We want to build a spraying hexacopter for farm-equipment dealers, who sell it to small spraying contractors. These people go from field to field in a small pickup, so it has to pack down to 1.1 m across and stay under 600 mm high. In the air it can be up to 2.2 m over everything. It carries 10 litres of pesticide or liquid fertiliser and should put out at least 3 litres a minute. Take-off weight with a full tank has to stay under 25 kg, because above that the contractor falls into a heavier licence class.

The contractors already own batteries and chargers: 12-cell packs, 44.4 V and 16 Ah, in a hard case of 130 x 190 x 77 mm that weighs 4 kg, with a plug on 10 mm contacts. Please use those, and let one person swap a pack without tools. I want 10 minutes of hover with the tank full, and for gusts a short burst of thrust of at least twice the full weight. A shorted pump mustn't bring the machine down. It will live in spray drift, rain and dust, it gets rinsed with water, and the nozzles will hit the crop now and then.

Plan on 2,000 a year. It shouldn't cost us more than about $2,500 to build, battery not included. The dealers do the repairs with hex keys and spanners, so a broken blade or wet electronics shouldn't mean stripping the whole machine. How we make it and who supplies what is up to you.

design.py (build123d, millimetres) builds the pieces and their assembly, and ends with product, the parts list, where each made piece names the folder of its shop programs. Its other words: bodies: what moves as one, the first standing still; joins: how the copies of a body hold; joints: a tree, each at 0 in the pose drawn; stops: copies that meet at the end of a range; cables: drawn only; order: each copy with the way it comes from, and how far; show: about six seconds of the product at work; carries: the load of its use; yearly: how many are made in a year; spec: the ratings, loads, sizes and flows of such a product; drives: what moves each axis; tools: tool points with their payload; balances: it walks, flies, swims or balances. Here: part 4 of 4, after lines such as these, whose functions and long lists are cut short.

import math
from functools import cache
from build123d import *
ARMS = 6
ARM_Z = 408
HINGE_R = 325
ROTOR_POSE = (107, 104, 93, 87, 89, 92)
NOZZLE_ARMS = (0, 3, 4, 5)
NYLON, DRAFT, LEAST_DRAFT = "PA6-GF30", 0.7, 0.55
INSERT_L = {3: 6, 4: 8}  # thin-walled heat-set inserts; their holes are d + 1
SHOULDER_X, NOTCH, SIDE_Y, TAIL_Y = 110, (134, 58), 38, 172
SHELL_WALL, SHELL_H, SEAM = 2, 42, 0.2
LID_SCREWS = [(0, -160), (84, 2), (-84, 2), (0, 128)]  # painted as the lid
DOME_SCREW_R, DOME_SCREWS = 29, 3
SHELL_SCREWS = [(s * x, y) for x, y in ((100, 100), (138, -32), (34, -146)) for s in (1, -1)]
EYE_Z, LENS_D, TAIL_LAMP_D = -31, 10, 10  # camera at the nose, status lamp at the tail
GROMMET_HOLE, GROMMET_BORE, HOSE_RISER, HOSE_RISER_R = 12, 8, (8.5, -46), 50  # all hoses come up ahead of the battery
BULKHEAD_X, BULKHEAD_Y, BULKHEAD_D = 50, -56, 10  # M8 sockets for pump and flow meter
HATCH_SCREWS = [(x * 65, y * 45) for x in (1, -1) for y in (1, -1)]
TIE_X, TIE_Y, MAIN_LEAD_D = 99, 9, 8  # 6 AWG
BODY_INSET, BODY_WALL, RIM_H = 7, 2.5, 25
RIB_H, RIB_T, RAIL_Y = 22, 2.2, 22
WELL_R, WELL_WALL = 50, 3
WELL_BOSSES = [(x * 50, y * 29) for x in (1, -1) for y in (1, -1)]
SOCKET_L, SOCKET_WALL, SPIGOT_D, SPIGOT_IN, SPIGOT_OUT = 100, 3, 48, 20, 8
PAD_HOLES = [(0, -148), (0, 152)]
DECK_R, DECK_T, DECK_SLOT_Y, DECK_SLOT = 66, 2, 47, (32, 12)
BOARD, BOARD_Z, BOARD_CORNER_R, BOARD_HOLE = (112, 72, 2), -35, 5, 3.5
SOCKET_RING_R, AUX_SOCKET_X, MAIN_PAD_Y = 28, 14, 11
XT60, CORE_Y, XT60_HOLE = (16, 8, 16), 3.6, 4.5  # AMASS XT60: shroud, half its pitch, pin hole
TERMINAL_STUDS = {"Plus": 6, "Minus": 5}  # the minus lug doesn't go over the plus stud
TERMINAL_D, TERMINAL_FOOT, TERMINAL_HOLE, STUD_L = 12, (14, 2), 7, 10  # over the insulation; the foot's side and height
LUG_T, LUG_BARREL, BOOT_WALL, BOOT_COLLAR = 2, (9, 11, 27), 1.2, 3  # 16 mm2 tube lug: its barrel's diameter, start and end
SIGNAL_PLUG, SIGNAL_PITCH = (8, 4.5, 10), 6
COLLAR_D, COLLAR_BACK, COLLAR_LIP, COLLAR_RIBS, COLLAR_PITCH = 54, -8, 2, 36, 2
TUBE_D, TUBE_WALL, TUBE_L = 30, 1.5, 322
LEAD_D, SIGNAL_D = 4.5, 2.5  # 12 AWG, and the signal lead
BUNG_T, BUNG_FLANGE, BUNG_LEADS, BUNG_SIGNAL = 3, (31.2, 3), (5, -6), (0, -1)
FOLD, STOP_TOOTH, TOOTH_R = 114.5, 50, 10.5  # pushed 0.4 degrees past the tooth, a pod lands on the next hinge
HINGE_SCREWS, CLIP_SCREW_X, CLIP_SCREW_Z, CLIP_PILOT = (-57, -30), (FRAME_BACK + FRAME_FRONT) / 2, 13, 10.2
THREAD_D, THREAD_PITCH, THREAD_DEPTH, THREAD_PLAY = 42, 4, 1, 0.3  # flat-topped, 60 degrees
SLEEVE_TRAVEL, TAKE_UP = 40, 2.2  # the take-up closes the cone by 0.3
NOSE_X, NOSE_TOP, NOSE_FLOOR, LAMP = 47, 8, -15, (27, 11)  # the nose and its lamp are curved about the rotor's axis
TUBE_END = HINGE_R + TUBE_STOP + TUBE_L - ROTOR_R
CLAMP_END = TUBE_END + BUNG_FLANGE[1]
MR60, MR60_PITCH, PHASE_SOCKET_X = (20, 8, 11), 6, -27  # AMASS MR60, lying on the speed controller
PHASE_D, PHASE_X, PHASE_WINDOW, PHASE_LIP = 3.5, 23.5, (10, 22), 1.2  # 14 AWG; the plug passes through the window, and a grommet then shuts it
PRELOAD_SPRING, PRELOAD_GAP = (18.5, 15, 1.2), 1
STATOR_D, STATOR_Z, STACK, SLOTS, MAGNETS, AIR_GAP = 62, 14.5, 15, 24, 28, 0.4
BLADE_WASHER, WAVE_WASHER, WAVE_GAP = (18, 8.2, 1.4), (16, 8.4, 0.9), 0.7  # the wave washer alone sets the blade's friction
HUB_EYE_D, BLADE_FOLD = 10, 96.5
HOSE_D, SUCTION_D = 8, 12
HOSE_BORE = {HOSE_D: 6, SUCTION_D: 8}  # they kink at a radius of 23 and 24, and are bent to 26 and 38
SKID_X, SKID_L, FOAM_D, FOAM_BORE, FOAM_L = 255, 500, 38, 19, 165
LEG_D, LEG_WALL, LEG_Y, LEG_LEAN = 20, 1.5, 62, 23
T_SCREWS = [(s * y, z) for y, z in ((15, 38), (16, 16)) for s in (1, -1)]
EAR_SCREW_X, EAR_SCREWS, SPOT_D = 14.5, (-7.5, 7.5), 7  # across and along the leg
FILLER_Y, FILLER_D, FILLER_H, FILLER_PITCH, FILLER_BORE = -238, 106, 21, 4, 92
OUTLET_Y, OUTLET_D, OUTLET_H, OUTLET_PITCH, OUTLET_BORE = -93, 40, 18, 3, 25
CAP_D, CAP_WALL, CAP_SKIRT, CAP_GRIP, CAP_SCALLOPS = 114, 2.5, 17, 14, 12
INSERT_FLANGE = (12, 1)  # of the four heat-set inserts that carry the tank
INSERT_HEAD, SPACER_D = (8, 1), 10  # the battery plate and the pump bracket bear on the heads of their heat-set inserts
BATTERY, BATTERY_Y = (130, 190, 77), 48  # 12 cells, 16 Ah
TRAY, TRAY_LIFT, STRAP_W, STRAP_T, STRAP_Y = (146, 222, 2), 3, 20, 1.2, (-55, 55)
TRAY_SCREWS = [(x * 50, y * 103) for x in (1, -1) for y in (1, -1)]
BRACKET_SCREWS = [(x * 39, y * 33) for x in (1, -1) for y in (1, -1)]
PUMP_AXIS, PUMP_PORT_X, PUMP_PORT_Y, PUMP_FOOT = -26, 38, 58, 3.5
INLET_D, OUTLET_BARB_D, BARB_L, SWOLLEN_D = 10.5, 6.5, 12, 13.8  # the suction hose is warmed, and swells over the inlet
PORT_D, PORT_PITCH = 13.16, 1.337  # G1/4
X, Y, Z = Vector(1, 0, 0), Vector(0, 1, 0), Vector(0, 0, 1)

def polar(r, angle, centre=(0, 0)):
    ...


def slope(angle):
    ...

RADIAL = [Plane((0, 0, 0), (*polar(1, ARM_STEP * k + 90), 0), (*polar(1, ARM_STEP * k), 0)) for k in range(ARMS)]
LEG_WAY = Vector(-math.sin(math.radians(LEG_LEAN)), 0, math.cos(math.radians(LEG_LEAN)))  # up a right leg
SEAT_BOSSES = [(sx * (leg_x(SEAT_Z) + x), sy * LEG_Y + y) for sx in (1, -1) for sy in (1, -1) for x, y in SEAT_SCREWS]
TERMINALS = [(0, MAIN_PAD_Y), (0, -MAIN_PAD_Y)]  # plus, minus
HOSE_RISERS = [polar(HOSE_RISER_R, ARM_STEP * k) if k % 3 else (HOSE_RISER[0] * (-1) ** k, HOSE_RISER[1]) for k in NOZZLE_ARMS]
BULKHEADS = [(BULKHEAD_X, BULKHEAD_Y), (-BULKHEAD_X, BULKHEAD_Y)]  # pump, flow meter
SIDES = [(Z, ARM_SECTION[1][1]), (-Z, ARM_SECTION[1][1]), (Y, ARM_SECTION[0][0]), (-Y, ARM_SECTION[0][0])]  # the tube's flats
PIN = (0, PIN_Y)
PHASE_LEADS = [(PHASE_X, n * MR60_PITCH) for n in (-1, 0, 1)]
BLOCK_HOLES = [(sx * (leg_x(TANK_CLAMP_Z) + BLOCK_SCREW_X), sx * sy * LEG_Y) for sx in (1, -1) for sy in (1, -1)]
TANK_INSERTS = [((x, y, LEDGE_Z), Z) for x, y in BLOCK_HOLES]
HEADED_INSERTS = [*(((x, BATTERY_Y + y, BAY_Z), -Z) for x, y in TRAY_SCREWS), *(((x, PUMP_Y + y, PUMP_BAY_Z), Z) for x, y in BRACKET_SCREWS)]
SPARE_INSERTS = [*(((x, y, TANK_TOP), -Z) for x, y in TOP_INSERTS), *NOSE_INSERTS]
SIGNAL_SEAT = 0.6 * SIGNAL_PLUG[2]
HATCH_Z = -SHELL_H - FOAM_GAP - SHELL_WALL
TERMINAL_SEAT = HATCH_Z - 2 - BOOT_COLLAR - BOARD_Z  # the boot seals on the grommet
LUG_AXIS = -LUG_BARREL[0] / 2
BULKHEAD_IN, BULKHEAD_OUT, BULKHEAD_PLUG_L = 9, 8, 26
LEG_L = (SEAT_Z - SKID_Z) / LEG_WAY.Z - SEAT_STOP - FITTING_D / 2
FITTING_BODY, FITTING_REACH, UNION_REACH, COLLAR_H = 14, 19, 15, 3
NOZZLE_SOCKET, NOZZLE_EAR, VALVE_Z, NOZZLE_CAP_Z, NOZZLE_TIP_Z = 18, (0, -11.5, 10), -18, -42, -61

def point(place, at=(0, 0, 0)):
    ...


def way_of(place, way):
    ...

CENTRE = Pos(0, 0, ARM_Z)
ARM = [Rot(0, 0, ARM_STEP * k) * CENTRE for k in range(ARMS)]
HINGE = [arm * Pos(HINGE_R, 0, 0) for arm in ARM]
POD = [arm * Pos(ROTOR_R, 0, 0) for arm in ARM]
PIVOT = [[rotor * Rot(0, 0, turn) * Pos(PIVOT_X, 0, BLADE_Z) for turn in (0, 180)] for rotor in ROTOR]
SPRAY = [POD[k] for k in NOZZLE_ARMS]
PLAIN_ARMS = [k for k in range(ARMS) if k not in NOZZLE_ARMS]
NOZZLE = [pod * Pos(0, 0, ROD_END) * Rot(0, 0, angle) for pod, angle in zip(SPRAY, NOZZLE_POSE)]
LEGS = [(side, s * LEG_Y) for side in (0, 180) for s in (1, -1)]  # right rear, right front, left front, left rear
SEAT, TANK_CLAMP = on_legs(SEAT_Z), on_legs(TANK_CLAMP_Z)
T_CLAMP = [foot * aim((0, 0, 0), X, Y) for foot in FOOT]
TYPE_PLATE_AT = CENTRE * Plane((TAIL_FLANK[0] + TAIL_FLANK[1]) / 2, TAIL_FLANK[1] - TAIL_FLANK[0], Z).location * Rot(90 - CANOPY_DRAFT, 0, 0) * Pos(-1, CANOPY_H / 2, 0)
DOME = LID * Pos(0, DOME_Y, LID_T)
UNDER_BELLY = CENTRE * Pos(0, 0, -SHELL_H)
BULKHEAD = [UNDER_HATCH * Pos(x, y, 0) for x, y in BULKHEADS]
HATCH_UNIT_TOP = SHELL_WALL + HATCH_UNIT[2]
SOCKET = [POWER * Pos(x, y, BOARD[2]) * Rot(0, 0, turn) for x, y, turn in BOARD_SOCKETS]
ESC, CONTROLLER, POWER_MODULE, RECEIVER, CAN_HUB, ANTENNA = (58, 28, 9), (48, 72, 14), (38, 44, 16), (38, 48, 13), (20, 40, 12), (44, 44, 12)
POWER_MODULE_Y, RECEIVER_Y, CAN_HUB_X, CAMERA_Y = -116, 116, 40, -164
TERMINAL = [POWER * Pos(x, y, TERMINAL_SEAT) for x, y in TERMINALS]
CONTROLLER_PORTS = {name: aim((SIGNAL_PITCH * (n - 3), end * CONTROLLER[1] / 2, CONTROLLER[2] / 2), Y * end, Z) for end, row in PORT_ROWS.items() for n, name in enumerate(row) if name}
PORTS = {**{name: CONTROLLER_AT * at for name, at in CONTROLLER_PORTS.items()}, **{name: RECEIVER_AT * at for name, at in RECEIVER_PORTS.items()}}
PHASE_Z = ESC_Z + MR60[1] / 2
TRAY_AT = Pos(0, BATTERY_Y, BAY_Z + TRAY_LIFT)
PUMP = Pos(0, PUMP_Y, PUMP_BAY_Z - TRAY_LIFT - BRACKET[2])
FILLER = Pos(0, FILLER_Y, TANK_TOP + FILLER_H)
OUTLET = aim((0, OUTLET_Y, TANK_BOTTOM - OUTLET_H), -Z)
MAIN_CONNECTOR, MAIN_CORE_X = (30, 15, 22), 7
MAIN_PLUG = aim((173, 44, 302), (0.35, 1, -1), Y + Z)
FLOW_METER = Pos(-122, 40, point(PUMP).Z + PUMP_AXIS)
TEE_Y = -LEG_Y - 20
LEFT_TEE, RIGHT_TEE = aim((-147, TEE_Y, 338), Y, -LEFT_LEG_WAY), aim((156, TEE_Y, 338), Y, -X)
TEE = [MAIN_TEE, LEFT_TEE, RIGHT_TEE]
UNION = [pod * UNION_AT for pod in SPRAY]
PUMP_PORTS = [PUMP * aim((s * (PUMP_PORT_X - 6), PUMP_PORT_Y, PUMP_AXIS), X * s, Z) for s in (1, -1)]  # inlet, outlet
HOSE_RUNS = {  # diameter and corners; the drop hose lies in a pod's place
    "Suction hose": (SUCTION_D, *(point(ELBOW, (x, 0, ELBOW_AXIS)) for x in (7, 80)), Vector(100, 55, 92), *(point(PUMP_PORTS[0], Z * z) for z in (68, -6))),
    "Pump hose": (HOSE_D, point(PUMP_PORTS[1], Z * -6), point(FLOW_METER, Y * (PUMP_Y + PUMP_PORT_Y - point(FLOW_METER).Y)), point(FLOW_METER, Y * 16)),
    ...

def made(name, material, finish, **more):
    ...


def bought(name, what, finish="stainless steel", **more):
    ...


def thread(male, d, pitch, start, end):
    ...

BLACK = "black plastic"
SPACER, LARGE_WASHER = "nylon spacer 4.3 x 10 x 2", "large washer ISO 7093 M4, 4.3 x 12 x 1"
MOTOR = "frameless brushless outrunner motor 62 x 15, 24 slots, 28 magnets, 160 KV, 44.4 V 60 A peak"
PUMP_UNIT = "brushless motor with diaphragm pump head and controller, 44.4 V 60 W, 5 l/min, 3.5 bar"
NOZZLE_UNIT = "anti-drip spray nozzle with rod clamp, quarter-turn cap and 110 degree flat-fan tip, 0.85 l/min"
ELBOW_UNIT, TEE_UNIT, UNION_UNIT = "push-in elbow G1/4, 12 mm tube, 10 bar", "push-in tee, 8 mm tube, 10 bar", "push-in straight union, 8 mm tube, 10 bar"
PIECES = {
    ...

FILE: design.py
    **made("Root collar", "PA6", "dark grey plastic"),
    **made("Inner hinge", NYLON, BLACK),
    **made("Outer hinge", NYLON, BLACK),
    **made("Hinge bush", "brass C360", "brass"),
    **made("Lock sleeve", NYLON, BLACK),
    **made("Pod top", "aluminium A380", "black paint"),
    **made("Pod base", "aluminium A380", "black paint"),
    **made("Pod gasket", "rubber EPDM", "black rubber"),
    **made("Lead bung", "rubber EPDM", "black rubber"),
    **made("Phase grommet", "silicone", "black rubber"),
    **made("Bell cap", "aluminium 6061-T6", "black anodised"),
    **made("Rotor shaft", "stainless steel 303", "stainless steel"),
    **made("Hub base", "aluminium 7075-T6", "black anodised"),
    **made("Hub cap", "aluminium 7075-T6", "black anodised"),
    **made("Pivot bush", "stainless steel 303", "stainless steel"),
    **made("Blade anticlockwise", NYLON, "#353336 plastic"),
    **made("Blade clockwise", NYLON, "#353336 plastic"),
    **made("Rod holder", "rubber EPDM", "black rubber"),
    **made("Drop rod", "aluminium 6061-T6", "black anodised"),
    **made("Leg seat", NYLON, BLACK),
    **made("Tank clamp", NYLON, BLACK),
    **made("T-clamp", NYLON, BLACK),
    **made("Skid", "aluminium 7075-T6", "black anodised"),
    **made("Skid foam", "foam", "#3a3634 foam"),
    **made("Tank", "HDPE", "#f4efe8 plastic"),
    **made("Outlet neck", "HDPE", "#f4efe8 plastic"),
    **made("Filler neck", "HDPE", BLACK),
    **made("Filler cap", "PP", BLACK),
    **made("Outlet cap", "PP", "dark grey plastic"),
    **made("Filler seal", "foam", "black foam"),  # closed-cell FKM sponge
    **made("Outlet seal", "rubber FKM", "black rubber"),
    **made("Battery plate", "aluminium 5052-H32", "black anodised"),
    **made("Battery pad", "rubber EPDM", "black rubber"),
    **made("Pump bracket", "aluminium 5052-H32", "aluminium"),
    **bought("Arm tube", f"woven carbon fibre tube {TUBE_D} x {TUBE_WALL}, {TUBE_L} long, notched, drilled and slotted", "#2b2725 plastic", material="carbon fibre", grams=68),
    **bought("Leg", f"woven carbon fibre tube {LEG_D} x {LEG_WALL}, {LEG_L:.0f} long, drilled", "#2b2725 plastic", material="carbon fibre", grams=48),
    **bought("Motor stator", MOTOR, "black paint", material="copper on silicon steel", grams=205),
    **bought("Motor magnet ring", MOTOR, "black paint", material="steel", grams=95),
    **bought("Speed controller", "field-oriented speed controller, potted, 44.4 V 80 A, with current and temperature telemetry", BLACK, material="epoxy", grams=48),
    **bought("Pod lamp", "LED navigation lamp 5 V 1 W, potted, clear lens", "white plastic", material="PC", grams=4),
    **bought("Lower bearing inner", "BEARING 608"), **bought("Lower bearing outer", "BEARING 608"),
    **bought("Upper bearing inner", "BEARING 6800"), **bought("Upper bearing outer", "BEARING 6800"),
    **bought("Circlip", "bore circlip DIN 472 22 x 1, groove 23 x 1.1", material="stainless spring steel", grams=1, flexible=True),
    **bought("Upper circlip", "bore circlip DIN 472 19 x 1, groove 20 x 1.1", material="stainless spring steel", grams=0.8, flexible=True),
    **bought("Bearing wave washer", f"wave washer for a 19 mm bearing seat, 15 x 18.5, 2 high when free, 25 N at {PRELOAD_GAP}", material="stainless spring steel", grams=0.2, flexible=True),
    **bought("Fold washer", "polyurethane friction washer 7 x 14 x 1.5, 90 Shore A", "black rubber", material="TPU", grams=0.2, flexible=True),
    **bought("Shaft washer", LARGE_WASHER, material="stainless steel", grams=0.8), **bought("Tank washer", LARGE_WASHER, material="stainless steel", grams=0.8),
    **bought("Hub spacer", "aluminium spacer M3 x 10, plain bore", "aluminium", material="aluminium", grams=0.5),
    **bought("Holder sleeve", "flanged spacer sleeve M3, 3.2 x 4.5 x 2.7", material="stainless steel", grams=0.3),
    **bought("Plate washer", "ISO7089 M4"), **bought("Bracket washer", "ISO7089 M4"),
    **bought("Blade washer", "nylon washer 8.2 x 18 x 1.4", BLACK, material="PA66", grams=0.3),
    **bought("Blade wave washer", f"wave spring washer 8.4 x 16 x 0.35, two waves, 17-7PH, 1.25 high when free, 90 N at {WAVE_GAP}", material="stainless spring steel", grams=0.4, flexible=True),
    **bought("Plate spacer", SPACER, BLACK, material="PA66", grams=0.2), **bought("Bracket spacer", SPACER, BLACK, material="PA66", grams=0.2),
    **bought("Power socket", "XT60 board socket, 60 A", "yellow plastic", material="PA66", grams=3.5),
    **bought("Power plug", "XT60 plug, 60 A", "yellow plastic", material="PA66", grams=3.5),
    **bought("Phase socket", "MR60 three-pole right-angle board socket, 60 A", "yellow plastic", material="PA66", grams=3),
    **bought("Phase plug", "MR60 three-pole plug, 60 A", "yellow plastic", material="PA66", grams=3),
    **bought("Signal plug", "keyed crimp plug for signal leads, 2 A", BLACK, material="PA66", grams=0.4),
    **bought("Pump fuse", "covered board holder with ceramic fuse 5 x 20, 3 A slow, 300 V DC, breaks 1.5 kA", BLACK, material="PA66", grams=4),
    **bought("Pump optocoupler", "optocoupler for one pulse signal, 80 V output, potted", BLACK, material="epoxy", grams=2.5),
    **bought("Meter converter", "5 V to 5 V converter, 0.1 A, draws at most 0.3 A with its output shorted, potted", BLACK, material="epoxy", grams=2.5),
    **{key: value for pole, stud in TERMINAL_STUDS.items() for key, value in {
        **bought(f"{pole} terminal", f"insulated M{stud} stud terminal for circuit boards, 200 A, 400 A for 10 s", "red plastic" if pole == "Plus" else BLACK, material="copper", grams=16,
                 threads=[thread(True, stud, {5: 0.8, 6: 1}[stud], Z * TERMINAL_SEAT, Z * (TERMINAL_SEAT - STUD_L))]),
        **bought(f"{pole} lug", f"tinned copper crimp lug, 16 mm2, M{stud} ring terminal", "tin", material="copper", grams=7),
        **bought(f"{pole} nut", f"ISO10511 M{stud}")}.items()},
    **bought("Terminal boot", "insulating boot for a 16 mm2 lug on a 12 mm post", "black rubber", material="rubber", grams=3, flexible=True),
    **bought("Terminal grommet", "rubber grommet for a 16 mm hole, 16 x 12, 2 mm panel", "black rubber", material="rubber", grams=1.2, flexible=True),
    **bought("Type plate", "self-adhesive aluminium type plate 42 x 13", "aluminium", material="aluminium", grams=0.7),
    **{key: value for name, rating in (("Pump", "3 pins, 60 V, 3 A"), ("Meter", "4 pins, 30 V, 3 A")) for key, value in {
        **bought(f"{name} socket", f"sealed M8 panel socket, {rating}", "nickel", material="brass", grams=6,
                 threads=[thread(True, BULKHEAD_D, 0.75, (0, 0, 0), (0, 0, BULKHEAD_IN)), thread(False, 8, 1, (0, 0, -BULKHEAD_OUT), (0, 0, 6 - BULKHEAD_OUT))]),
        **bought(f"{name} plug", f"sealed M8 cable plug, {rating}", BLACK, material="PA66", grams=5, threads=[thread(True, 8, 1, (0, 0, 0), (0, 0, 5))])}.items()},
    **bought("Socket nut", "panel nut M10 x 0.75", "nickel", material="brass", grams=1.5, threads=[thread(False, BULKHEAD_D, 0.75, (0, 0, 0), (0, 0, 3))]),
    **bought("Main socket", "anti-spark battery connector with 10 mm contacts, 180 A, 350 A for 10 s, with its leads", "yellow plastic", material="PA66", grams=26),
    **bought("Battery plug", "battery plug with 10 mm contacts, 180 A, 350 A for 10 s", "yellow plastic", material="PA66", grams=22),
    **bought("Flight controller", "flight controller with gyroscope, accelerometer and barometer, 5 V 3 W", "dark grey anodised", material="aluminium", grams=87),
    **bought("CAN hub", "CAN bus hub, 5 V 0.5 W", BLACK, material="ABS", grams=18),
    **bought("Power module", "power module, 44.4 V to 5 V and 12 V, 20 W, fused", "dark grey anodised", material="aluminium", grams=41),
    **bought("Radio receiver", "2.4 GHz control and video receiver, 12 V 3 W", BLACK, material="ABS", grams=38),
    **bought("Satellite receiver", "GNSS receiver with antenna and compass, 5 V 0.5 W", BLACK, material="ABS", grams=32),
    **bought("Camera", "video camera 12 V 1 W", BLACK, material="ABS", grams=14),
    **bought("Status lamp", "LED status lamp 5 V 0.5 W", "clear", material="PC", grams=3),
    **bought("Battery", "lithium polymer battery pack in a hard case, 12 cells, 44.4 V 16 Ah 25 C, with protection and thermistor", "light grey plastic", material="lithium polymer", grams=4000),
    **bought("Battery strap", "hook-and-loop battery strap 20 x 500", "black fabric", material="fabric", grams=10, flexible=True),
    **bought("Grommet", "rubber grommet for a 12 mm hole, 12 x 8, 2 mm panel", "black rubber", material="rubber", grams=0.8, flexible=True),
    **bought("Pump case", PUMP_UNIT, BLACK, material="PA66", grams=310),
    **bought("Pump rotor", PUMP_UNIT, "steel", material="steel", grams=80),
    **bought("Flow meter", "turbine flow meter 5 V, 0.3 to 6 l/min, 8 mm push-in ports", "white plastic", material="POM", grams=30),
    **bought("Filler strainer", "tank filler strainer basket, 50 mesh", "white plastic", material="PP", grams=20),
    **bought("Vent valve", "duckbill vent valve for a 6 mm hole, FKM", "black rubber", material="rubber FKM", grams=0.4, flexible=True),
    **bought("Lead tie", "cable tie 3.4 x 100, nylon, 180 N", BLACK, material="PA66", grams=0.4, flexible=True),
    **bought("Outlet filter", "suction filter, 80 mesh", material="stainless steel", grams=6),
    **bought("Outlet elbow", ELBOW_UNIT, "dark grey plastic", material="PBT", grams=26, threads=[thread(True, PORT_D, PORT_PITCH, (0, 0, 0), (0, 0, -7))]),
    **bought("Elbow collar", ELBOW_UNIT, "blue plastic", material="POM", grams=0.8),
    **bought("Hose tee", TEE_UNIT, BLACK, material="PBT", grams=11), **bought("Tee collar", TEE_UNIT, "blue plastic", material="POM", grams=0.4),
    **bought("Hose union", UNION_UNIT, BLACK, material="PBT", grams=7), **bought("Union collar", UNION_UNIT, "blue plastic", material="POM", grams=0.4),
    **{name: {"bought": f"clear polyurethane hose {d} x {HOSE_BORE[d]}, 8 bar, cut to length", "finish": "clear", "material": "TPU", "flexible": True} for name, (d, *_) in HOSE_RUNS.items()},
    **bought("Inlet clip", f"ear clamp for {SWOLLEN_D:.0f} mm hose", material="stainless steel", grams=1.5), **bought("Outlet clip", f"ear clamp for {HOSE_D} mm hose", material="stainless steel", grams=1),
    **bought("Nozzle body", NOZZLE_UNIT, BLACK, material="POM", grams=30, threads=[thread(False, 3, 0.5, Vector(NOZZLE_EAR) - X * 0.6, Vector(NOZZLE_EAR) - X * 4.5)]),
    **bought("Nozzle cap", NOZZLE_UNIT, "#10c88c plastic", material="POM", grams=7),
    **{name: {"bought": what, "finish": "brass"} for name, what in (("Cover insert", "INSERT M4x8"), ("Seat insert", "INSERT M4x8"), ("Spare insert", "INSERT M4x8"), ("Well insert", "INSERT M3x6"), ("Hatch insert", "INSERT M3x6"), ("Lid insert", "INSERT M3x6"))},
    **bought("Tank insert", "knurled heat-set brass insert M4 x 8, with a 12 mm flange", "brass", material="brass", grams=1.3, threads=[thread(False, 4, 0.7, Z * INSERT_FLANGE[1], Z * -INSERT_L[4])]),
    **bought("Headed insert", "knurled heat-set brass insert M4 x 8, with an 8 mm head", "brass", material="brass", grams=0.8, threads=[thread(False, 4, 0.7, Z * INSERT_HEAD[1], Z * -INSERT_L[4])]),
    **bought("Lid screw", "ISO7380 M3x8", "#22a558 paint"),
    **{name: {"bought": what, "finish": "stainless steel"} for what, names in {
        "ISO4762 M3x12": ["Clamp screw"], "ISO4762 M3x25": ["Pod screw"], "ISO4762 M4x12": ["Seat screw"], "ISO4762 M4x14": ["Tank screw"], "ISO4762 M4x35": ["Leg bolt"], "ISO4762 M4x50": ["Hinge pin"], "ISO4762 M4x55": ["Shell screw"],
        "ISO7380 M3x8": ["Deck screw", "Board screw", "Hatch screw", "Hinge screw", "Holder screw"], "ISO7380 M3x10": ["Nozzle screw"], "ISO7380 M3x16": ["T-clamp screw", "Ear screw"], "ISO7380 M3x22": ["Hub screw"],
        "ISO7380 M3x5": ["Blanking screw"], "ISO7380 M3x6": ["Root screw", "Key screw"], "ISO7380 M4x8": ["Pivot screw"], "ISO7380 M4x10": ["Shaft screw"], "ISO7380 M4x12": ["Plate screw", "Bracket screw", "Pump screw"], "ISO7380 M4x20": ["Pinch screw"],
        "ISO10511 M3": ["T-clamp nut", "Ear nut", "Clamp nut"], "ISO10511 M4": ["Hinge nut", "Leg nut", "Pinch nut", "Pump nut"], "TAPPING 2.9x9.5": ["Dome screw", "Clip screw"]}.items() for name in names},
}


# ---------------------------------------------------------------- bodies, joins and joints


def copies(name, count, first=0):
    return [f"{name}-{n + 1}" for n in range(first, first + count)]


def of(k, name, each=1):
    """The copies that belong to arm or leg k."""
    return copies(name, each, k * each)


def one(k, name):
    return f"{name}-{k + 1}"


def gather(k, counts):
    return [copy for name, each in counts.items() for copy in of(k, name, each)]


def poles(name):
    return [f"{pole} {name}-1" for pole in TERMINAL_STUDS]


def blades(k):
    return of(k // 2, "Blade clockwise" if k % 2 else "Blade anticlockwise", 2)


def xyz(vector):
    return [round(value, 4) + 0 for value in Vector(vector)]


ON_ARM = {"Outer hinge": 1, "Hinge bush": 1, "Arm tube": 1, "Pod top": 1, "Pod base": 1, "Pod gasket": 1, "Clamp screw": 4, "Clamp nut": 4, "Pod screw": 4, "Speed controller": 1, "Pod lamp": 1, "Motor stator": 1,
          "Lower bearing outer": 1, "Upper bearing outer": 1, "Circlip": 1, "Upper circlip": 1, "Bearing wave washer": 1, "Fold washer": 2, "Lead bung": 1, "Key screw": 1, "Phase socket": 1, "Phase plug": 1, "Phase grommet": 1}
ON_SPRAY_ARM = {"Rod holder": 1, "Holder sleeve": 2, "Holder screw": 2, "Drop rod": 1, "Nozzle body": 1, "Nozzle cap": 1, "Nozzle screw": 1, "Hose union": 1, "Union collar": 2, "Drop hose": 1}
ON_ROTOR = {"Lower bearing inner": 1, "Upper bearing inner": 1, "Motor magnet ring": 1, "Bell cap": 1, "Rotor shaft": 1, "Shaft washer": 1, "Shaft screw": 1, "Hub base": 1, "Hub cap": 1,
            "Hub spacer": 4, "Hub screw": 4, "Pivot bush": 2, "Blade washer": 4, "Blade wave washer": 2, "Pivot screw": 2}
HOSE_ENDS = {"Suction": ("Outlet elbow-1", "Pump case-1"), "Pump": ("Pump case-1", "Flow meter-1"), "Meter": ("Flow meter-1", "Hose tee-1"), "Left": ("Hose tee-1", "Hose tee-2"), "Cross": ("Hose tee-1", "Hose tee-3")}
SLEEVE_OPEN = 360 * SLEEVE_TRAVEL / THREAD_PITCH
CAP_OPEN = 360 * (CAP_SKIRT + 1) / FILLER_PITCH


def stowed(k, turns=0):
    """Sleeve run back, hub across the arm and blades laid along it, ready to fold."""
    return {f"lock {k + 1}": SLEEVE_OPEN, f"rotor {k + 1}": 360 * turns + 90 - ROTOR_POSE[k], f"blade {k + 1}a": 88, f"blade {k + 1}b": -88}


BODIES = {"frame": [], "pump rotor": ["Pump rotor-1"], "filler cap": ["Filler cap-1", "Filler seal-1", "Vent valve-1"]}
JOINTS = [
    {"name": "pump", "type": "hinge", "on": "frame", "moves": "pump rotor", "at": xyz(point(PUMP, Z * PUMP_AXIS)), "axis": xyz(Y)},
    {"name": "filler", "type": "screw", "on": "frame", "moves": "filler cap", "at": xyz(point(FILLER)), "axis": xyz(Z), "pitch": FILLER_PITCH, "range": [0, CAP_OPEN], "comes_out": True}]
DRIVES = [{"joint": "pump", "by": ["Pump case-1", "Pump rotor-1"], "rated": 0.13, "peak": 0.3, "speed": 3500 * 6}]
STOPS = []
HEADED = copies("Tank insert", len(TANK_INSERTS)) + copies("Headed insert", len(HEADED_INSERTS))
HEAT_SET = HEADED + copies("Spare insert", len(SPARE_INSERTS))
HATCH_GROMMETS = copies("Grommet", len(HOSE_RISERS)) + copies("Terminal grommet", len(TERMINALS))
LOCKED = [("Shaft screw", 1, "Rotor shaft"), ("Key screw", 1, "Pod top"), ("Hub screw", 4, "Bell cap"), ("Pod screw", 4, "Pod top"), ("Hinge screw", 8, "Inner arm"), ("Root screw", 2, "Inner arm")]
JOINS = [
    ["Lid gasket-1", "Canopy lid-1", "glue"], ["Type plate-1", "Top cover-1", "glue"], ["Hatch gasket-1", "Board hatch-1", "glue"], ["Cover gasket-1", "Centre body-1", "glue"], ["Battery pad-1", "Battery plate-1", "glue"], ["Status lamp-1", "Belly cover-1", "glue"],
    # The avionics sit on double-sided foam tape, and peel off
    ["Flight controller-1", "Avionics deck-1", "glue"], ["CAN hub-1", "Avionics deck-1", "glue"], ["Power module-1", "Centre body-1", "glue"], ["Radio receiver-1", "Centre body-1", "glue"],
    ["Satellite receiver-1", "Canopy lid-1", "glue"], ["Camera-1", "Belly cover-1", "glue"],
    ["Pump optocoupler-1", "Board hatch-1", "glue"], ["Meter converter-1", "Board hatch-1", "glue"],
    ["Filler neck-1", "Tank-1", "weld"], ["Outlet neck-1", "Tank-1", "weld"], ["Vent valve-1", "Filler cap-1", "snap"], ["Filler seal-1", "Filler cap-1", "press"], ["Outlet seal-1", "Outlet cap-1", "press"], ["Lead tie-1", "Belly cover-1", "tie"],
    *(["Centre body-1", insert, "overmould"] for insert in copies("Arm socket", ARMS)),
    *([grommet, "Board hatch-1", "snap"] for grommet in HATCH_GROMMETS),
    *([one(n, "Terminal boot"), terminal, "press"] for n, terminal in enumerate(poles("terminal"))),
    *([strap, "Battery-1", "tie"] for strap in copies("Battery strap", len(STRAP_Y))),  # closed by hook and loop
    # The inserts are knurled and set hot, and the plastic flows into the knurl
    *([insert, host, "press"] for name, count, host in (("Cover insert", len(SHELL_SCREWS), "Top cover-1"), ("Hatch insert", len(HATCH_SCREWS), "Belly cover-1"), ("Lid insert", len(LID_SCREWS), "Top cover-1"),
                                                        ("Well insert", 2 * len(WELL_BOSSES), "Centre body-1"), ("Seat insert", len(SEAT_BOSSES), "Centre body-1")) for insert in copies(name, count)),
    *([insert, "Tank-1", "press"] for insert in HEAT_SET),
    # Plugs hold by their sprung pins, and pull out by hand
    ["Battery plug-1", "Main socket-1", "press"], *([one(n, "Power plug"), one(n, "Power socket"), "press"] for n in range(len(SOCKET))),
    *([one(k, "Phase plug"), one(k, "Phase socket"), "press"] for k in range(ARMS)),
    *([one(n, "Signal plug"), "Flight controller-1" if name in CONTROLLER_PORTS else "Radio receiver-1", "press"] for n, name in enumerate(PORTS)),
    *([part, "Power board-1", "solder"] for part in copies("Power socket", len(SOCKET)) + ["Pump fuse-1"] + poles("terminal")),
    *([one(n, "Pivot bush"), one(n // 2, "Hub base"), "press"] for n in range(2 * ARMS)),
    *([one(n, fitting), one(n, "Leg"), "clamp"] for n in range(len(LEGS)) for fitting in ("Leg seat", "Tank clamp")),
    *([one(n, "T-clamp"), held, "clamp"] for n in range(len(LEGS)) for held in (one(n, "Leg"), one(n // 2, "Skid"))),
    *([one(n, "Skid foam"), one(n // 2, "Skid"), "press"] for n in range(len(LEGS))),
    *([one(n, a), one(n, b), how] for n in range(len(SPRAY)) for a, b, how in (("Drop rod", "Rod holder", "press"), ("Nozzle body", "Drop rod", "clamp"))),
    # A push-in fitting holds its hose by a toothed collet and seals it by an O-ring; on the pump the hoses go over barbs
    *([one(n, "Drop hose"), one(n, end), "press"] for n in range(len(SPRAY)) for end in ("Nozzle body", "Hose union")),
    *([f"{hose} hose-1", end, "press"] for hose, ends in HOSE_ENDS.items() for end in ends),
    ["Inlet clip-1", "Suction hose-1", "crimp"], ["Outlet clip-1", "Pump hose-1", "crimp"],
    # Thread-locker of medium strength, which a key undoes, on every screw that is tapped into a part of an arm or into the tank
    *([screw, one(k, host), "glue"] for name, each, host in LOCKED for k in range(ARMS) for screw in of(k, name, each)),
    *([one(n, "Pivot screw"), one(n, "Pivot bush"), "glue"] for n in range(2 * ARMS)),
    *([screw, one(k, "Pod base"), "glue"] for name, arms in (("Holder screw", NOZZLE_ARMS), ("Blanking screw", PLAIN_ARMS)) for n, k in enumerate(arms) for screw in of(n, name, 2)),
    *([screw, insert, "glue"] for screw, insert in zip(copies("Tank screw", len(BLOCK_HOLES)) + copies("Plate screw", len(TRAY_SCREWS)) + copies("Bracket screw", len(BRACKET_SCREWS)), HEADED))]

for k in range(ARMS):
    n, following = k + 1, (k + 1) % ARMS
    BODIES[f"arm {n}"] = gather(k, ON_ARM) + (gather(NOZZLE_ARMS.index(k), ON_SPRAY_ARM) if k in NOZZLE_ARMS else of(PLAIN_ARMS.index(k), "Blanking screw", 2))
    BODIES[f"sleeve {n}"] = of(k, "Lock sleeve")
    BODIES[f"rotor {n}"] = gather(k, ON_ROTOR)
    JOINS += [[one(k, a), one(k, b), how] for a, b, how in (
        ("Inner arm", "Inner hinge", "glue"), ("Arm tube", "Outer hinge", "glue"), ("Lead bung", "Arm tube", "press"), ("Hinge bush", "Outer hinge", "press"), ("Pod top", "Arm tube", "clamp"), ("Pod base", "Arm tube", "clamp"),
        ("Speed controller", "Pod base", "glue"), ("Pod lamp", "Pod base", "glue"), ("Motor stator", "Pod top", "glue"), ("Motor magnet ring", "Bell cap", "glue"),
        ("Phase socket", "Speed controller", "solder"), ("Phase grommet", "Pod top", "press"), ("Lower bearing outer", "Pod top", "press"), ("Circlip", "Pod top", "snap"), ("Upper circlip", "Pod top", "snap"),
        ("Rotor shaft", "Bell cap", "press"), ("Upper bearing inner", "Rotor shaft", "press"))]
    JOINTS += [  # a folded pod lies where the next arm stood, so the arms fold together; the sleeve holds an arm open, the friction washers hold it folded
        {"name": f"fold {n}", "type": "hinge", "on": "frame", "moves": f"arm {n}", "at": xyz(point(HINGE[k], PIN)), "axis": xyz(Z), "range": [0, FOLD],
         "after": {**stowed(k), **stowed(following), f"fold {following + 1}": 80}, "holds_by": [one(2 * k, "Fold washer"), one(k, "Inner hinge")]},
        # The sleeve leaves its thread after four turns and slides the rest of the way
        {"name": f"lock {n}", "type": "screw", "on": f"arm {n}", "moves": f"sleeve {n}", "at": xyz(point(HINGE[k])), "axis": xyz(RADIAL[k].z_dir), "pitch": THREAD_PITCH, "range": [0, SLEEVE_OPEN], "comes_out": True},
        {"name": f"rotor {n}", "type": "hinge", "on": f"arm {n}", "moves": f"rotor {n}", "at": xyz(point(POD[k])), "axis": xyz(Z)}]
    DRIVES.append({"joint": f"rotor {n}", "by": [one(k, "Motor stator"), one(k, "Motor magnet ring")], "rated": 1.3, "peak": 3, "speed": 6300 * 6})
    STOPS.append({"joint": f"fold {n}", "at": FOLD, "between": [one(k, "Outer hinge"), one(k, "Inner hinge")]})
    for side, copy, pivot, washer, spacers in zip("ab", blades(k), PIVOT[k], of(k, "Blade washer", 4)[::2], (of(k, "Hub spacer", 4)[:2], of(k, "Hub spacer", 4)[:1:-1])):
        name = f"blade {n}{side}"
        BODIES[name] = [copy]
        JOINTS.append({"name": name, "type": "hinge", "on": f"rotor {n}", "moves": name, "at": xyz(point(pivot)), "axis": xyz(Z), "range": [-BLADE_FOLD, BLADE_FOLD], "holds_by": [washer, copy]})
        STOPS += [{"joint": name, "at": s * BLADE_FOLD, "between": [copy, spacer]} for s, spacer in zip((1, -1), spacers)]

SHOW_TURNS = 4
SHOW = [
    {"move": {**{f"rotor {k + 1}": 360 * SHOW_TURNS * (-1) ** k for k in range(ARMS)}, "pump": 2160}, "seconds": 3, "steady": True},
    {"move": {joint: value for k in range(ARMS) for joint, value in stowed(k, SHOW_TURNS * (-1) ** k).items()}, "seconds": 1.5},
    {"move": {f"fold {k + 1}": FOLD for k in range(ARMS)}, "seconds": 2}]


# ---------------------------------------------------------------- cables and hoses


def path(d, *legs, bend=8):
    """Straight runs, given as (body, place, points...), with each corner taken as an arc of up to bend diameters."""
    corners = [(body, point(place, at)) for body, place, *points in legs for at in points]
    runs = [b - a for (_, a), (_, b) in zip(corners, corners[1:])]
    turns = [0, *(slope(a.get_angle(b) / 2) for a, b in zip(runs, runs[1:])), 0]
    radii = [0.97 * run.length / (a + b or 1) for run, a, b in zip(runs, turns, turns[1:])]  # the largest that each run has room for
    through = [(*corners[0], runs[0])]
    for n, (body, at) in enumerate(corners[1:-1]):
        reach = turns[n + 1] * min(*radii[n:n + 2], bend * d)
        through += [(body, at + run.normalized() * s * reach, run) for s, run in ((-1, runs[n]), (1, runs[n + 1]))] if reach > d / 2 else [(body, at, runs[n + 1])]
    return [*through, (*corners[-1], runs[-1])]


def strand(d, finish, through):
    return {"d": d, "finish": finish, "through": [[body, xyz(at), xyz(run.normalized())] for body, at, run in through]}


def cable(d, finish, *legs, bend=8):
    return strand(d, finish, path(d, *legs, bend=bend))


def fixed(place, *points):
    return ("frame", place, *points)


WORLD, RED, DARK = Location(), "red rubber", "black rubber"
POLES = ((1, RED), (-1, DARK))
PLUG_TOP = BOARD_Z + BOARD[2] + 1.5 * XT60[2]
PORT_Z = RIB_H + DECK_T + CONTROLLER[2] / 2
MODULE_TOP, RECEIVER_TOP = BODY_WALL / 2 + POWER_MODULE[2], BODY_WALL / 2 + RECEIVER[2]
TEE_PORT, UNION_PORT = FITTING_REACH + COLLAR_H, UNION_REACH + COLLAR_H
HOSE_Z = point(RIGHT_TEE).Z - ARM_Z

# Leads and hose lie in the tubes as one open coil, which draws out as the arm folds
# Folding takes up 48 mm of hose at a radius of 30, and 38 to 64 mm of lead; the coil holds 80 and 105.
INNER_COIL, OUTER_COIL = (100, HINGE_R - 14, 2), (14, 280, 3)  # from, to, turns
HOSE_LAY, SIGNAL_LAY, LEAD_LAYS = (9, 270), (10, 90), {1: (10.5, 55), -1: (10.5, 125)}  # radius and angle about the arm's axis, where the coil is straight


def coil(body, place, start, end, turns, r, angle):
    """A point at each quarter turn; the twist dies out at both ends."""
    quarters = 4 * turns
    step = (end - start) / (quarters + 1)
    through = []
    for n in range(quarters + 1):
        x, twist = {0: (start, 0), quarters: (end, 0)}.get(n, (start + step * (n + 0.5), r * math.pi / 2))
        through.append((body, point(place, (x, *polar(r, angle + 90 * n))), way_of(place, (step, *polar(twist, angle + 90 * n + 90)))))
    return through


def through_arm(k, d, finish, lay, root, tip, bend=8):
    """From the legs in the body, along the coil, to the legs in the pod."""
    arm, (y, z) = f"arm {k + 1}", polar(*lay)
    before = path(d, *root, fixed(ARM[k], (INNER_COIL[0], y, z)), bend=bend)
    after = path(d, (arm, HINGE[k], (OUTER_COIL[1], y, z)), *((arm, *leg) for leg in tip), bend=bend)
    return strand(d, finish, [*before[:-1], *coil("frame", ARM[k], *INNER_COIL, *lay), *coil(arm, HINGE[k], *OUTER_COIL, *lay), *after[1:]])


def through_bung(k, lay, y, z, end_z):
    return [(POD[k], (-78, *polar(*lay)), (TUBE_END - 12, y, z), (CLAMP_END + 4, y, z), (-ESC[0] / 2, y, end_z))]


def from_port(name, straight=10):
    """The back of a signal plug, and a point straight out from it."""
    back = SIGNAL_PLUG[2] - SIGNAL_SEAT
    return fixed(PORTS[name], Z * back, Z * (back + straight))


def through_deck(name):
    """Out of the flight controller and down into the well."""
    leg = from_port(name, 8)
    return leg, fixed(WORLD, point(leg[1], leg[-1]) - Z * (PORT_Z - 15))

def pod_leads(k):
    arm, (y, z) = f"arm {k + 1}", BUNG_LEADS
    return [*(through_arm(k, LEAD_D, colour, lay, [fixed(ARM[k], (SOCKET_RING_R, s * CORE_Y, PLUG_TOP), (SOCKET_RING_R, s * CORE_Y, polar(*lay)[1]))], through_bung(k, lay, s * y, z, -9))
              for s, colour in POLES for lay in [LEAD_LAYS[s]]),
            through_arm(k, SIGNAL_D, DARK, SIGNAL_LAY, [*through_deck(arm), fixed(ARM[k], (SOCKET_RING_R - 8, 0, 14), (WELL_R - 5, *polar(*SIGNAL_LAY)))], through_bung(k, SIGNAL_LAY, *BUNG_SIGNAL, -8)),
            *(cable(PHASE_D, DARK, (arm, POD[k], (x, y, STATOR_Z - 2.5), (x, y, PHASE_Z), (PHASE_SOCKET_X + 1.5 * MR60[2], y, PHASE_Z)), bend=3) for x, y in PHASE_LEADS),
            *(cable(1.2, colour, (arm, POD[k], (ESC[0] / 2, s * 2, -9), (NOSE_X - 9, s * 2, -9))) for s, colour in POLES)]


def arm_hose(n, k):
    """From a side tee, round the front of the battery, up through the hatch and inside the arm to the union. It has no joint inside the body."""
    side, (x, y), lay_z = (1 if k in (0, 5) else -1), HOSE_RISERS[n], polar(*HOSE_LAY)[1]
    tee = point(RIGHT_TEE if side > 0 else LEFT_TEE) - point(CENTRE)
    if k % 3:
        outside = [tee + Y * TEE_PORT, tee + Y * 56, (side * 82, TEE_Y + 56, HOSE_Z), (side * 82, TEE_Y - 20, HOSE_Z), (x, TEE_Y - 20, HOSE_Z)]
        inside = [fixed(ARM[k], (HOSE_RISER_R, 0, lay_z + 6))]
    else:
        outside = [tee - Y * TEE_PORT, tee - Y * 50, (x, TEE_Y - 50, HOSE_Z)]
        inside = [fixed(CENTRE, (x, y, -2)), fixed(ARM[k], (36, 0, -3), (INNER_COIL[0] - 20, 0, lay_z))]
    return through_arm(k, HOSE_D, "clear", HOSE_LAY, [fixed(CENTRE, *outside, (x, y, HOSE_Z)), *inside], [(UNION[n], Z * 63, Z * UNION_PORT)], bend=3.4)


def from_bulkhead(n, spread):
    """From the back of a socket in the hatch, over the board's corner and up the well."""
    side = math.copysign(1, BULKHEADS[n][0])
    return fixed(BULKHEAD[n], (side * spread, 0, BULKHEAD_IN), (side * spread, 0, BULKHEAD_IN + 9)), fixed(CENTRE, (side * (37 + spread), -20, HATCH_Z + BULKHEAD_IN + 9), (side * (37 + spread), -20, 14))


def from_hatch_unit(n):
    """From the optocoupler or the converter up into the line of the socket's other leads."""
    x = -math.copysign(5.8, BULKHEADS[n][0])
    return fixed(BULKHEAD[n], (x, 16, HATCH_UNIT_TOP), (x, 16, BULKHEAD_IN + 9)), from_bulkhead(n, 0)[1]


def from_plug(n):
    end = BULKHEAD_OUT + BULKHEAD_PLUG_L
    return fixed(BULKHEAD[n], Z * -end, Z * (-end - 20))


def backward(*legs):
    return [(body, place, *points[::-1]) for body, place, *points in legs[::-1]]


# Rails:
#   44.4 V from the battery through the anti-spark plug (the isolator) to the power board, by 6 AWG leads whose lugs are bolted on an M6 stud (plus) and an M5 stud (minus).
#     68 A flow in loaded hover, 180 A at 1.9 times the take-off weight, and 332 A at the peak of all six motors. Plug, terminals and leads bear 180 A for good and that peak for 10 s.
#     This rail has no fuse, which would stop all six rotors at once; the pack's own protection guards it.
#     Six XT60 sockets feed the 80 A speed controllers (12 AWG, 11 A in hover, 55 A peak), and each of these its motor's three phases (MR60, 14 AWG silicone, 17 A in hover, 50 A peak) and its 5 V lamp.
#     One socket feeds the pump (1.4 A, behind a 3 A fuse) through the three-pin socket in the hatch, one the power module (0.5 A, behind a 2 A fuse).
#   12 V 1 A from the power module: radio receiver and, through it, the camera.
#   5 V 2 A from the power module: flight controller and, through it, flow meter (by a current-limited converter and the four-pin socket in the hatch), satellite receiver, status lamp and the CAN hub for accessories.
# Signals: a lead from the flight controller to each speed controller carries the command out, and its measured current and temperature back, from which the controller sums the charge used.
#   A pulse lead goes to the pump through an optocoupler; the flow meter's pulses and the radio come back.
# The motors have no brakes or encoders. They are disarmed by radio, and pulling the battery plug cuts all power.
CABLES = [
    *(lead for k in range(ARMS) for lead in pod_leads(k)),
    *(cable(MAIN_LEAD_D, colour, fixed(TRAY_AT, (38 - s * 6, BATTERY[1] / 2, 48), (38 - s * 6, BATTERY[1] / 2 + 42 + s * 6, 48)), fixed(WORLD, (128, 180 + s * 6, 298), (178 + s * 6, 136, 268 + s * 5)),
            fixed(MAIN_PLUG, (s * MAIN_CORE_X, 0, 1.5 * MAIN_CONNECTOR[2] + 24), (s * MAIN_CORE_X, 0, 1.5 * MAIN_CONNECTOR[2]))) for s, colour in POLES),
    *(cable(MAIN_LEAD_D, colour, fixed(MAIN_PLUG, (s * MAIN_CORE_X, 0, 0), (s * MAIN_CORE_X, 0, -36)),
            fixed(UNDER_BELLY, *((x, s * (MAIN_LEAD_D / 2 + 0.2), -MAIN_LEAD_D / 2 - 0.1) for x in (TIE_X + 26, TIE_X - 12))),
            fixed(at, *((LUG_BARREL[2] + x, 0, LUG_AXIS) for x in (21, 0)))) for (s, colour), at in zip(POLES, TERMINAL)),
    *(cable(2, colour, fixed(CENTRE, (-AUX_SOCKET_X, -s * CORE_Y, PLUG_TOP), (-AUX_SOCKET_X, -s * CORE_Y, 4), (s - 3, -DECK_SLOT_Y - 4, 14), (s - 3, -DECK_SLOT_Y - 4, 30), (s - 3, POWER_MODULE_Y + 14, 30), (s - 3, POWER_MODULE_Y + 14, MODULE_TOP)))
      for s, colour in POLES),
    cable(3, DARK, from_port("power", 20), fixed(CENTRE, (12, POWER_MODULE_Y + 14, PORT_Z), (12, POWER_MODULE_Y + 14, MODULE_TOP))),
    cable(3, DARK, from_port("radio", 20), fixed(CENTRE, (12, RECEIVER_Y - 14, PORT_Z), (12, RECEIVER_Y - 14, RECEIVER_TOP))),
    cable(3, DARK, from_port("radio power", 11), fixed(CENTRE, (-29, 45, 29), (-29, -45, 29), (-12, POWER_MODULE_Y + 14, 29), (-12, POWER_MODULE_Y + 14, MODULE_TOP))),
    cable(3, DARK, from_port("camera", 16), fixed(CENTRE, (-35, 50, 34), (-35, -55, 34), (0, CAMERA_Y + 14, 33), (0, CAMERA_Y + 14, SHELL_WALL - SHELL_H + 18))),
    cable(3, DARK, from_port("hub", 14), fixed(CENTRE, (CAN_HUB_X, CONTROLLER[1] / 2 + 18, PORT_Z), (CAN_HUB_X, CAN_HUB[1] / 2, PORT_Z))),
    cable(3, DARK, from_port("satellite", 16), fixed(CENTRE, (-18, -108, 36), (14, -108, 42)), fixed(DOME, (0, 0, -16), (0, 0, 0))),  # long enough to lift the lid and reach the plug
    cable(2, DARK, from_port("lamp", 20), fixed(CENTRE, (0, PAD_HOLES[1][1] - 2, 28), (0, PAD_HOLES[1][1] - 2, EYE_Z), (0, TAIL_Y - 15, EYE_Z))),
    *(cable(2, colour, *from_bulkhead(0, 2.5 * s), fixed(CENTRE, (AUX_SOCKET_X, s * CORE_Y, 14), (AUX_SOCKET_X, s * CORE_Y, PLUG_TOP))) for s, colour in POLES),
    *(cable(1.6, DARK, fixed(BULKHEAD[n], (0, 0, BULKHEAD_IN), (0, 0, BULKHEAD_IN + 6), (0, 13, BULKHEAD_IN + 6), (0, 13, HATCH_UNIT_TOP))) for n in range(len(BULKHEADS))),
    *(cable(SIGNAL_D, DARK, *from_hatch_unit(n), *backward(*through_deck(name))) for n, name in enumerate(("pump", "meter"))),
    cable(4.5, DARK, from_plug(0), fixed(WORLD, (100, -25, 309), (150, 0, 300), (152, 14, 236), (146, 20, 176), (74, 50, 100)), fixed(PUMP, (40, -25, -49), (17, -25, -43))),
    cable(4, DARK, from_plug(1), fixed(WORLD, (-100, -25, 309), (-152, 5, 296), (-152, 25, 190)), fixed(FLOW_METER, (-42, 0, 0), (-18, 0, 0))),
    *(arm_hose(n, k) for n, k in enumerate(NOZZLE_ARMS))]


# ---------------------------------------------------------------- order of assembly


def put(names, way=None, travel=30):
    names = [names] if isinstance(names, str) else list(names)
    return {"put": names, "from": xyz(Vector(way).normalized()), "travel": travel} if way else {"put": names}


def laid(names, how):
    return {"put": list(names), "in_place": how}


def group(name, steps, way, travel):
    return [{"group": name, "steps": steps}, put("@" + name, way, travel)]


def screwed(names, place, way, pitch, length, travel):
    """Comes along way, and is screwed home over length."""
    return {"put": names, "path": [xyz(way * length), xyz(way * travel)], "lead": pitch, "at": xyz(point(place))}


def motor_steps(k):
    bearing = lambda name: [one(k, name + " outer"), one(k, name + " inner")]
    bell = [put(of(k, "Bell cap")), put(of(k, "Rotor shaft"), Z, 35), put(of(k, "Motor magnet ring"), -Z), put(bearing("Upper bearing"), -Z)]  # balanced to G6.3 as one, with dabs of epoxy
    return [put(of(k, "Pod top")), put(bearing("Lower bearing"), -Z, 20), put(of(k, "Circlip"), -Z, 15), put(of(k, "Upper circlip"), Z, 15), put(of(k, "Bearing wave washer"), Z, 15),
            # The stator comes with grommet and plug on its leads; the plug is dropped through the window, and the grommet pushed home, before the stator is slid down
            put(of(k, "Phase grommet"), Z, 15), put(of(k, "Motor stator"), Z), *group(f"bell {k + 1}", bell, Z, 35), put(of(k, "Shaft washer"), -Z, 15), put(of(k, "Shaft screw"), -Z, 25)]


def propeller_steps(k):
    washers = of(k, "Blade washer", 4)
    return [*group(f"hub {k + 1}", [put(of(k, "Hub base")), put(of(k, "Pivot bush", 2), -Z, 20)], Z, 15), put(of(k, "Hub spacer", 4) + washers[0::2], Z, 15), put(blades(k), Z, 15), put(washers[1::2], Z, 15),
            put(of(k, "Blade wave washer", 2), Z, 15), put(of(k, "Hub cap"), Z, 15), put(of(k, "Pivot screw", 2) + of(k, "Hub screw", 4), Z)]


def arm_steps(k):
    out, side = way_of(ARM[k], X), way_of(ARM[k], Y)
    screws = of(k, "Hinge screw", len(HINGE_SCREWS) * len(SIDES))
    return [put(of(k, "Inner arm"), out, 120), put(of(k, "Root screw", 2), Z, 15), put(of(k, "Root wedge"), out, 160),
            screwed(of(k, "Root collar"), ARM[k], out, COLLAR_PITCH, -COLLAR_BACK, 160), put(of(k, "Inner hinge"), out, 70),
            *(put(screws[n::len(SIDES)], way_of(ARM[k], way), 15) for n, (way, _) in enumerate(SIDES)), put(of(k, "Clip screw", 2), -side, 15),
            *group(f"knuckle {k + 1}", [put(of(k, "Outer hinge")), put(of(k, "Hinge bush"), Z, 35), *(put(washer, Z * s, 10) for washer, s in zip(of(k, "Fold washer", 2), (1, -1))),
                                        put(of(k, "Arm tube"), out, 60), put(of(k, "Lead bung"), out, 10)], out, 50),
            put(of(k, "Hinge pin"), Z, 55), put(of(k, "Hinge nut"), -Z, 12),
            screwed(of(k, "Lock sleeve"), HINGE[k], out, THREAD_PITCH, 5 * THREAD_PITCH, TUBE_L),
            *group(f"motor {k + 1}", motor_steps(k), Z, 30), put(of(k, "Key screw"), Z, 12),
            # The motor's leads reach 50 out of the pod top, and are plugged in while the base is held below it
            *group(f"pod base {k + 1}", [put(of(k, "Pod base")), put(of(k, "Speed controller"), Z), put(of(k, "Phase socket"), Z), put(of(k, "Pod lamp"), Z), put(of(k, "Pod gasket"), Z, 10),
                                         put(of(k, "Phase plug"), out, 8)], -Z, 30),
            put(of(k, "Pod screw", 4), -Z), put(of(k, "Clamp screw", 4), Z, 20), put(of(k, "Clamp nut", 4), -Z, 15)]


def spray_steps(n):
    return [put(of(n, "Rod holder"), -Z, 20), put(of(n, "Holder sleeve", 2), -Z, 10), put(of(n, "Holder screw", 2), -Z, 15), put(of(n, "Drop rod"), -Z, 40), put(of(n, "Nozzle body") + of(n, "Nozzle cap"), -Z),
            put(of(n, "Nozzle screw"), way_of(NOZZLE[n], X), 15), put(of(n, "Hose union") + of(n, "Union collar", 2), way_of(SPRAY[n], -X)), laid(of(n, "Drop hose"), "threaded")]


def bolted(n, screws, nuts):
    return [put(screws, way_of(SEAT[n], -Y), 40), put(nuts, way_of(SEAT[n], Y), 12)]


def leg_steps(n):
    down = way_of(SEAT[n], -LEG_WAY)
    return [put(of(n, "Leg"), down, 40), *bolted(n, of(n, "Leg bolt") + of(n, "Pinch screw"), of(n, "Leg nut") + of(n, "Pinch nut")), put(of(n, "Tank clamp"), down, 240)]


def skid_steps(side):
    foot = T_CLAMP[2 * side]
    clamps = [put(clamp, way_of(foot, X * s), SKID_L / 2) for clamp, s in zip(of(side, "T-clamp", 2), (1, -1))]
    return [*group(f"skid {side + 1}", [put(of(side, "Skid")), *clamps], way_of(foot, -Y), 40),
            put(of(side, "T-clamp screw", 2 * len(T_SCREWS)), way_of(foot, Z), 20), put(of(side, "T-clamp nut", 2 * len(T_SCREWS)), way_of(foot, -Z), 12),
            *(put(foam, Y * s, FOAM_L + 5) for foam, s in zip(of(side, "Skid foam", 2), (-1, 1)))]


TANK_STEPS = [
    put("Tank-1"), put("Filler neck-1", Z, 10), put("Outlet neck-1", -Z, 10),
    *(put(insert, -way, 12) for insert, (_, way) in zip(HEAT_SET, TANK_INSERTS + HEADED_INSERTS + SPARE_INSERTS)),
    put("Outlet filter-1", -Z, 35), {"group": "drain", "steps": [put("Outlet cap-1"), put("Outlet seal-1", Z, 15)]},
    screwed(["@drain"], OUTLET, -Z, OUTLET_PITCH, 4 * OUTLET_PITCH, 10), put(["Outlet elbow-1", "Elbow collar-1"], -Z, 12),
    put(copies("Bracket spacer", 4), -Z, 60),
    *group("pump", [put("Pump bracket-1"), put(["Pump case-1", "Pump rotor-1"], -Z), put(copies("Pump screw", 4), Z, 15), put(copies("Pump nut", 4), -Z, 50)], -Z, 70), put(copies("Bracket washer", 4), -Z, 60), put(copies("Bracket screw", 4), -Z, 60),
    put(copies("Plate spacer", 4), Z, 40), put("Battery plate-1", Z, 40), put(copies("Plate washer", 4), Z, 40), put(copies("Plate screw", 4), Z, 45), put("Battery pad-1", Z, 40),
    put("Filler strainer-1", Z, 55), {"group": "cap", "steps": [put("Filler cap-1"), put("Filler seal-1", -Z, 20), put("Vent valve-1", Z, 15)]},
    screwed(["@cap"], FILLER, Z, FILLER_PITCH, 4 * FILLER_PITCH, 10)]
COVER_STEPS = [put("Top cover-1"), put(copies("Cover insert", len(SHELL_SCREWS)), -Z), put(copies("Lid insert", len(LID_SCREWS)), Z, 12), put("Type plate-1", way_of(TYPE_PLATE_AT, Z), 5)]
CANOPY_STEPS = [put("Canopy lid-1"), put("Lid gasket-1", -Z, 15), put("Satellite receiver-1", Z), put("Antenna dome-1", Z), put(copies("Dome screw", DOME_SCREWS), -Z, 15)]
BELLY_STEPS = [put("Belly cover-1"), put(copies("Hatch insert", len(HATCH_SCREWS)), -Z, 12), put("Camera-1", Y, 25), put("Status lamp-1", -Y, 15), laid(["Lead tie-1"], "threaded")]
HATCH_STEPS = [put("Board hatch-1"), put("Hatch gasket-1", Z, 10), put(["Pump optocoupler-1", "Meter converter-1"], Z, 10), put(HATCH_GROMMETS, -Z, 12), put(["Pump socket-1", "Meter socket-1"], -Z, 15), put(copies("Socket nut", len(BULKHEADS)), Z, 15)]
SIGNAL_STEPS = [put([one(n, "Signal plug") for n, port in enumerate(PORTS.values()) if way_of(port, Z).dot(way) > 0.5], way, 8) for way in (-Y, Y, Z)]

ORDER = [
    put("Centre body-1"), *(put(of(k, "Arm socket"), RADIAL[k].z_dir, SOCKET_L) for k in range(ARMS)),  # they lie in the mould, and the body is moulded round them
    put(copies("Well insert", 4), Z, 12), put(copies("Well insert", 4, 4) + copies("Seat insert", len(SEAT_BOSSES)), -Z, 20),
    *group("board", [put("Power board-1"), put(copies("Power socket", len(SOCKET)) + ["Pump fuse-1"], Z, 20), put(poles("terminal"), -Z, 10)], -Z, 40), put(copies("Board screw", 4), -Z, 20),
    *(step for k in range(ARMS) for step in arm_steps(k)),
    *group("belly", BELLY_STEPS, -Z, 50), put(copies("Leg seat", len(LEGS)), -Z, 15), put(copies("Seat screw", len(SEAT_BOSSES)), -Z, 15),
    *group("hatch", HATCH_STEPS, -Z, 25), put(copies("Hatch screw", len(HATCH_SCREWS)), -Z, 15),
    put(poles("lug"), -Z, 15), put(poles("nut"), -Z, 15), laid(copies("Terminal boot", len(TERMINALS)), "threaded"),  # the boots slide up the leads and are pulled over the nuts
    put(copies("Power plug", len(SOCKET)), Z, 55), put("Avionics deck-1", Z, 15), put(copies("Deck screw", 4), Z, 15),
    put(["Flight controller-1", "CAN hub-1", "Power module-1", "Radio receiver-1"], Z), *SIGNAL_STEPS, put("Cover gasket-1", Z, 20),
    *group("cover", COVER_STEPS, Z, 50), put(copies("Shell screw", len(SHELL_SCREWS)), -Z, 80), *group("canopy", CANOPY_STEPS, Z, 15), put(copies("Lid screw", len(LID_SCREWS)), Z, 15),
    *leg_steps(0), *leg_steps(1), *group("tank", TANK_STEPS, -X, 300), *leg_steps(2), *leg_steps(3), put(copies("Tank washer", len(LEGS)), -Z, 15), put(copies("Tank screw", len(LEGS)), -Z, 15),
    *(step for n in range(len(LEGS)) for step in bolted(n, of(n, "Ear screw", len(EAR_SCREWS)), of(n, "Ear nut", len(EAR_SCREWS)))), put(["Pump plug-1", "Meter plug-1"], -Z, 10),
    *skid_steps(0), *skid_steps(1), *(step for n in range(len(SPRAY)) for step in spray_steps(n)), put(copies("Blanking screw", 2 * len(PLAIN_ARMS)), -Z, 10),
    put("Flow meter-1", -Z, 60), *(put(of(n, "Hose tee") + of(n, "Tee collar", 3), -Y) for n in range(len(TEE))),
    put("Inlet clip-1", X, 20), put("Outlet clip-1", -X, 20), laid([f"{hose} hose-1" for hose in HOSE_ENDS], "threaded"),
    put("Main socket-1", X), {"put": ["Battery-1"], "path": [xyz(Z * 5), xyz(Y * 240)]}, laid(copies("Battery strap", len(STRAP_Y)), "threaded"), put("Battery plug-1", way_of(MAIN_PLUG, Z), 20),
    *(step for k in range(ARMS) for step in propeller_steps(k))]

product = {
    "name": "Crop-spraying hexacopter, 10 litres",
    "yearly": 2000,
    "pieces": PIECES,
    "bodies": BODIES,
    "joins": JOINS,
    "joints": JOINTS,
    "stops": STOPS,
    "drives": DRIVES,
    "tools": [{"on": "Tank-1", "at": [0, -55, 195], "payload_kg": 10}],
    "balances": True,
    "cables": CABLES,
    "order": ORDER,
    "show": SHOW,
    "carries": [{"on": ["Tank-1"], "newtons": 98}],
    "spec": {"grams": 14900, "volts": 44.4, "watts": 2900, "loads": [{"on": "Hub base-1", "newtons": 116, "way": xyz(Z)}], "flows": [
        {"of": "water", "bar": 0, "in": xyz(point(FILLER, Z * -10)), "out": xyz(point(PUMP_PORTS[0])), "bore": 4},
        *({"of": "water", "bar": 3.5, "in": xyz(point(union, Z * 10)), "out": xyz(point(nozzle, Z * (NOZZLE_TIP_Z + 4))), "bore": 1} for union, nozzle in zip(UNION, NOZZLE))]},
}
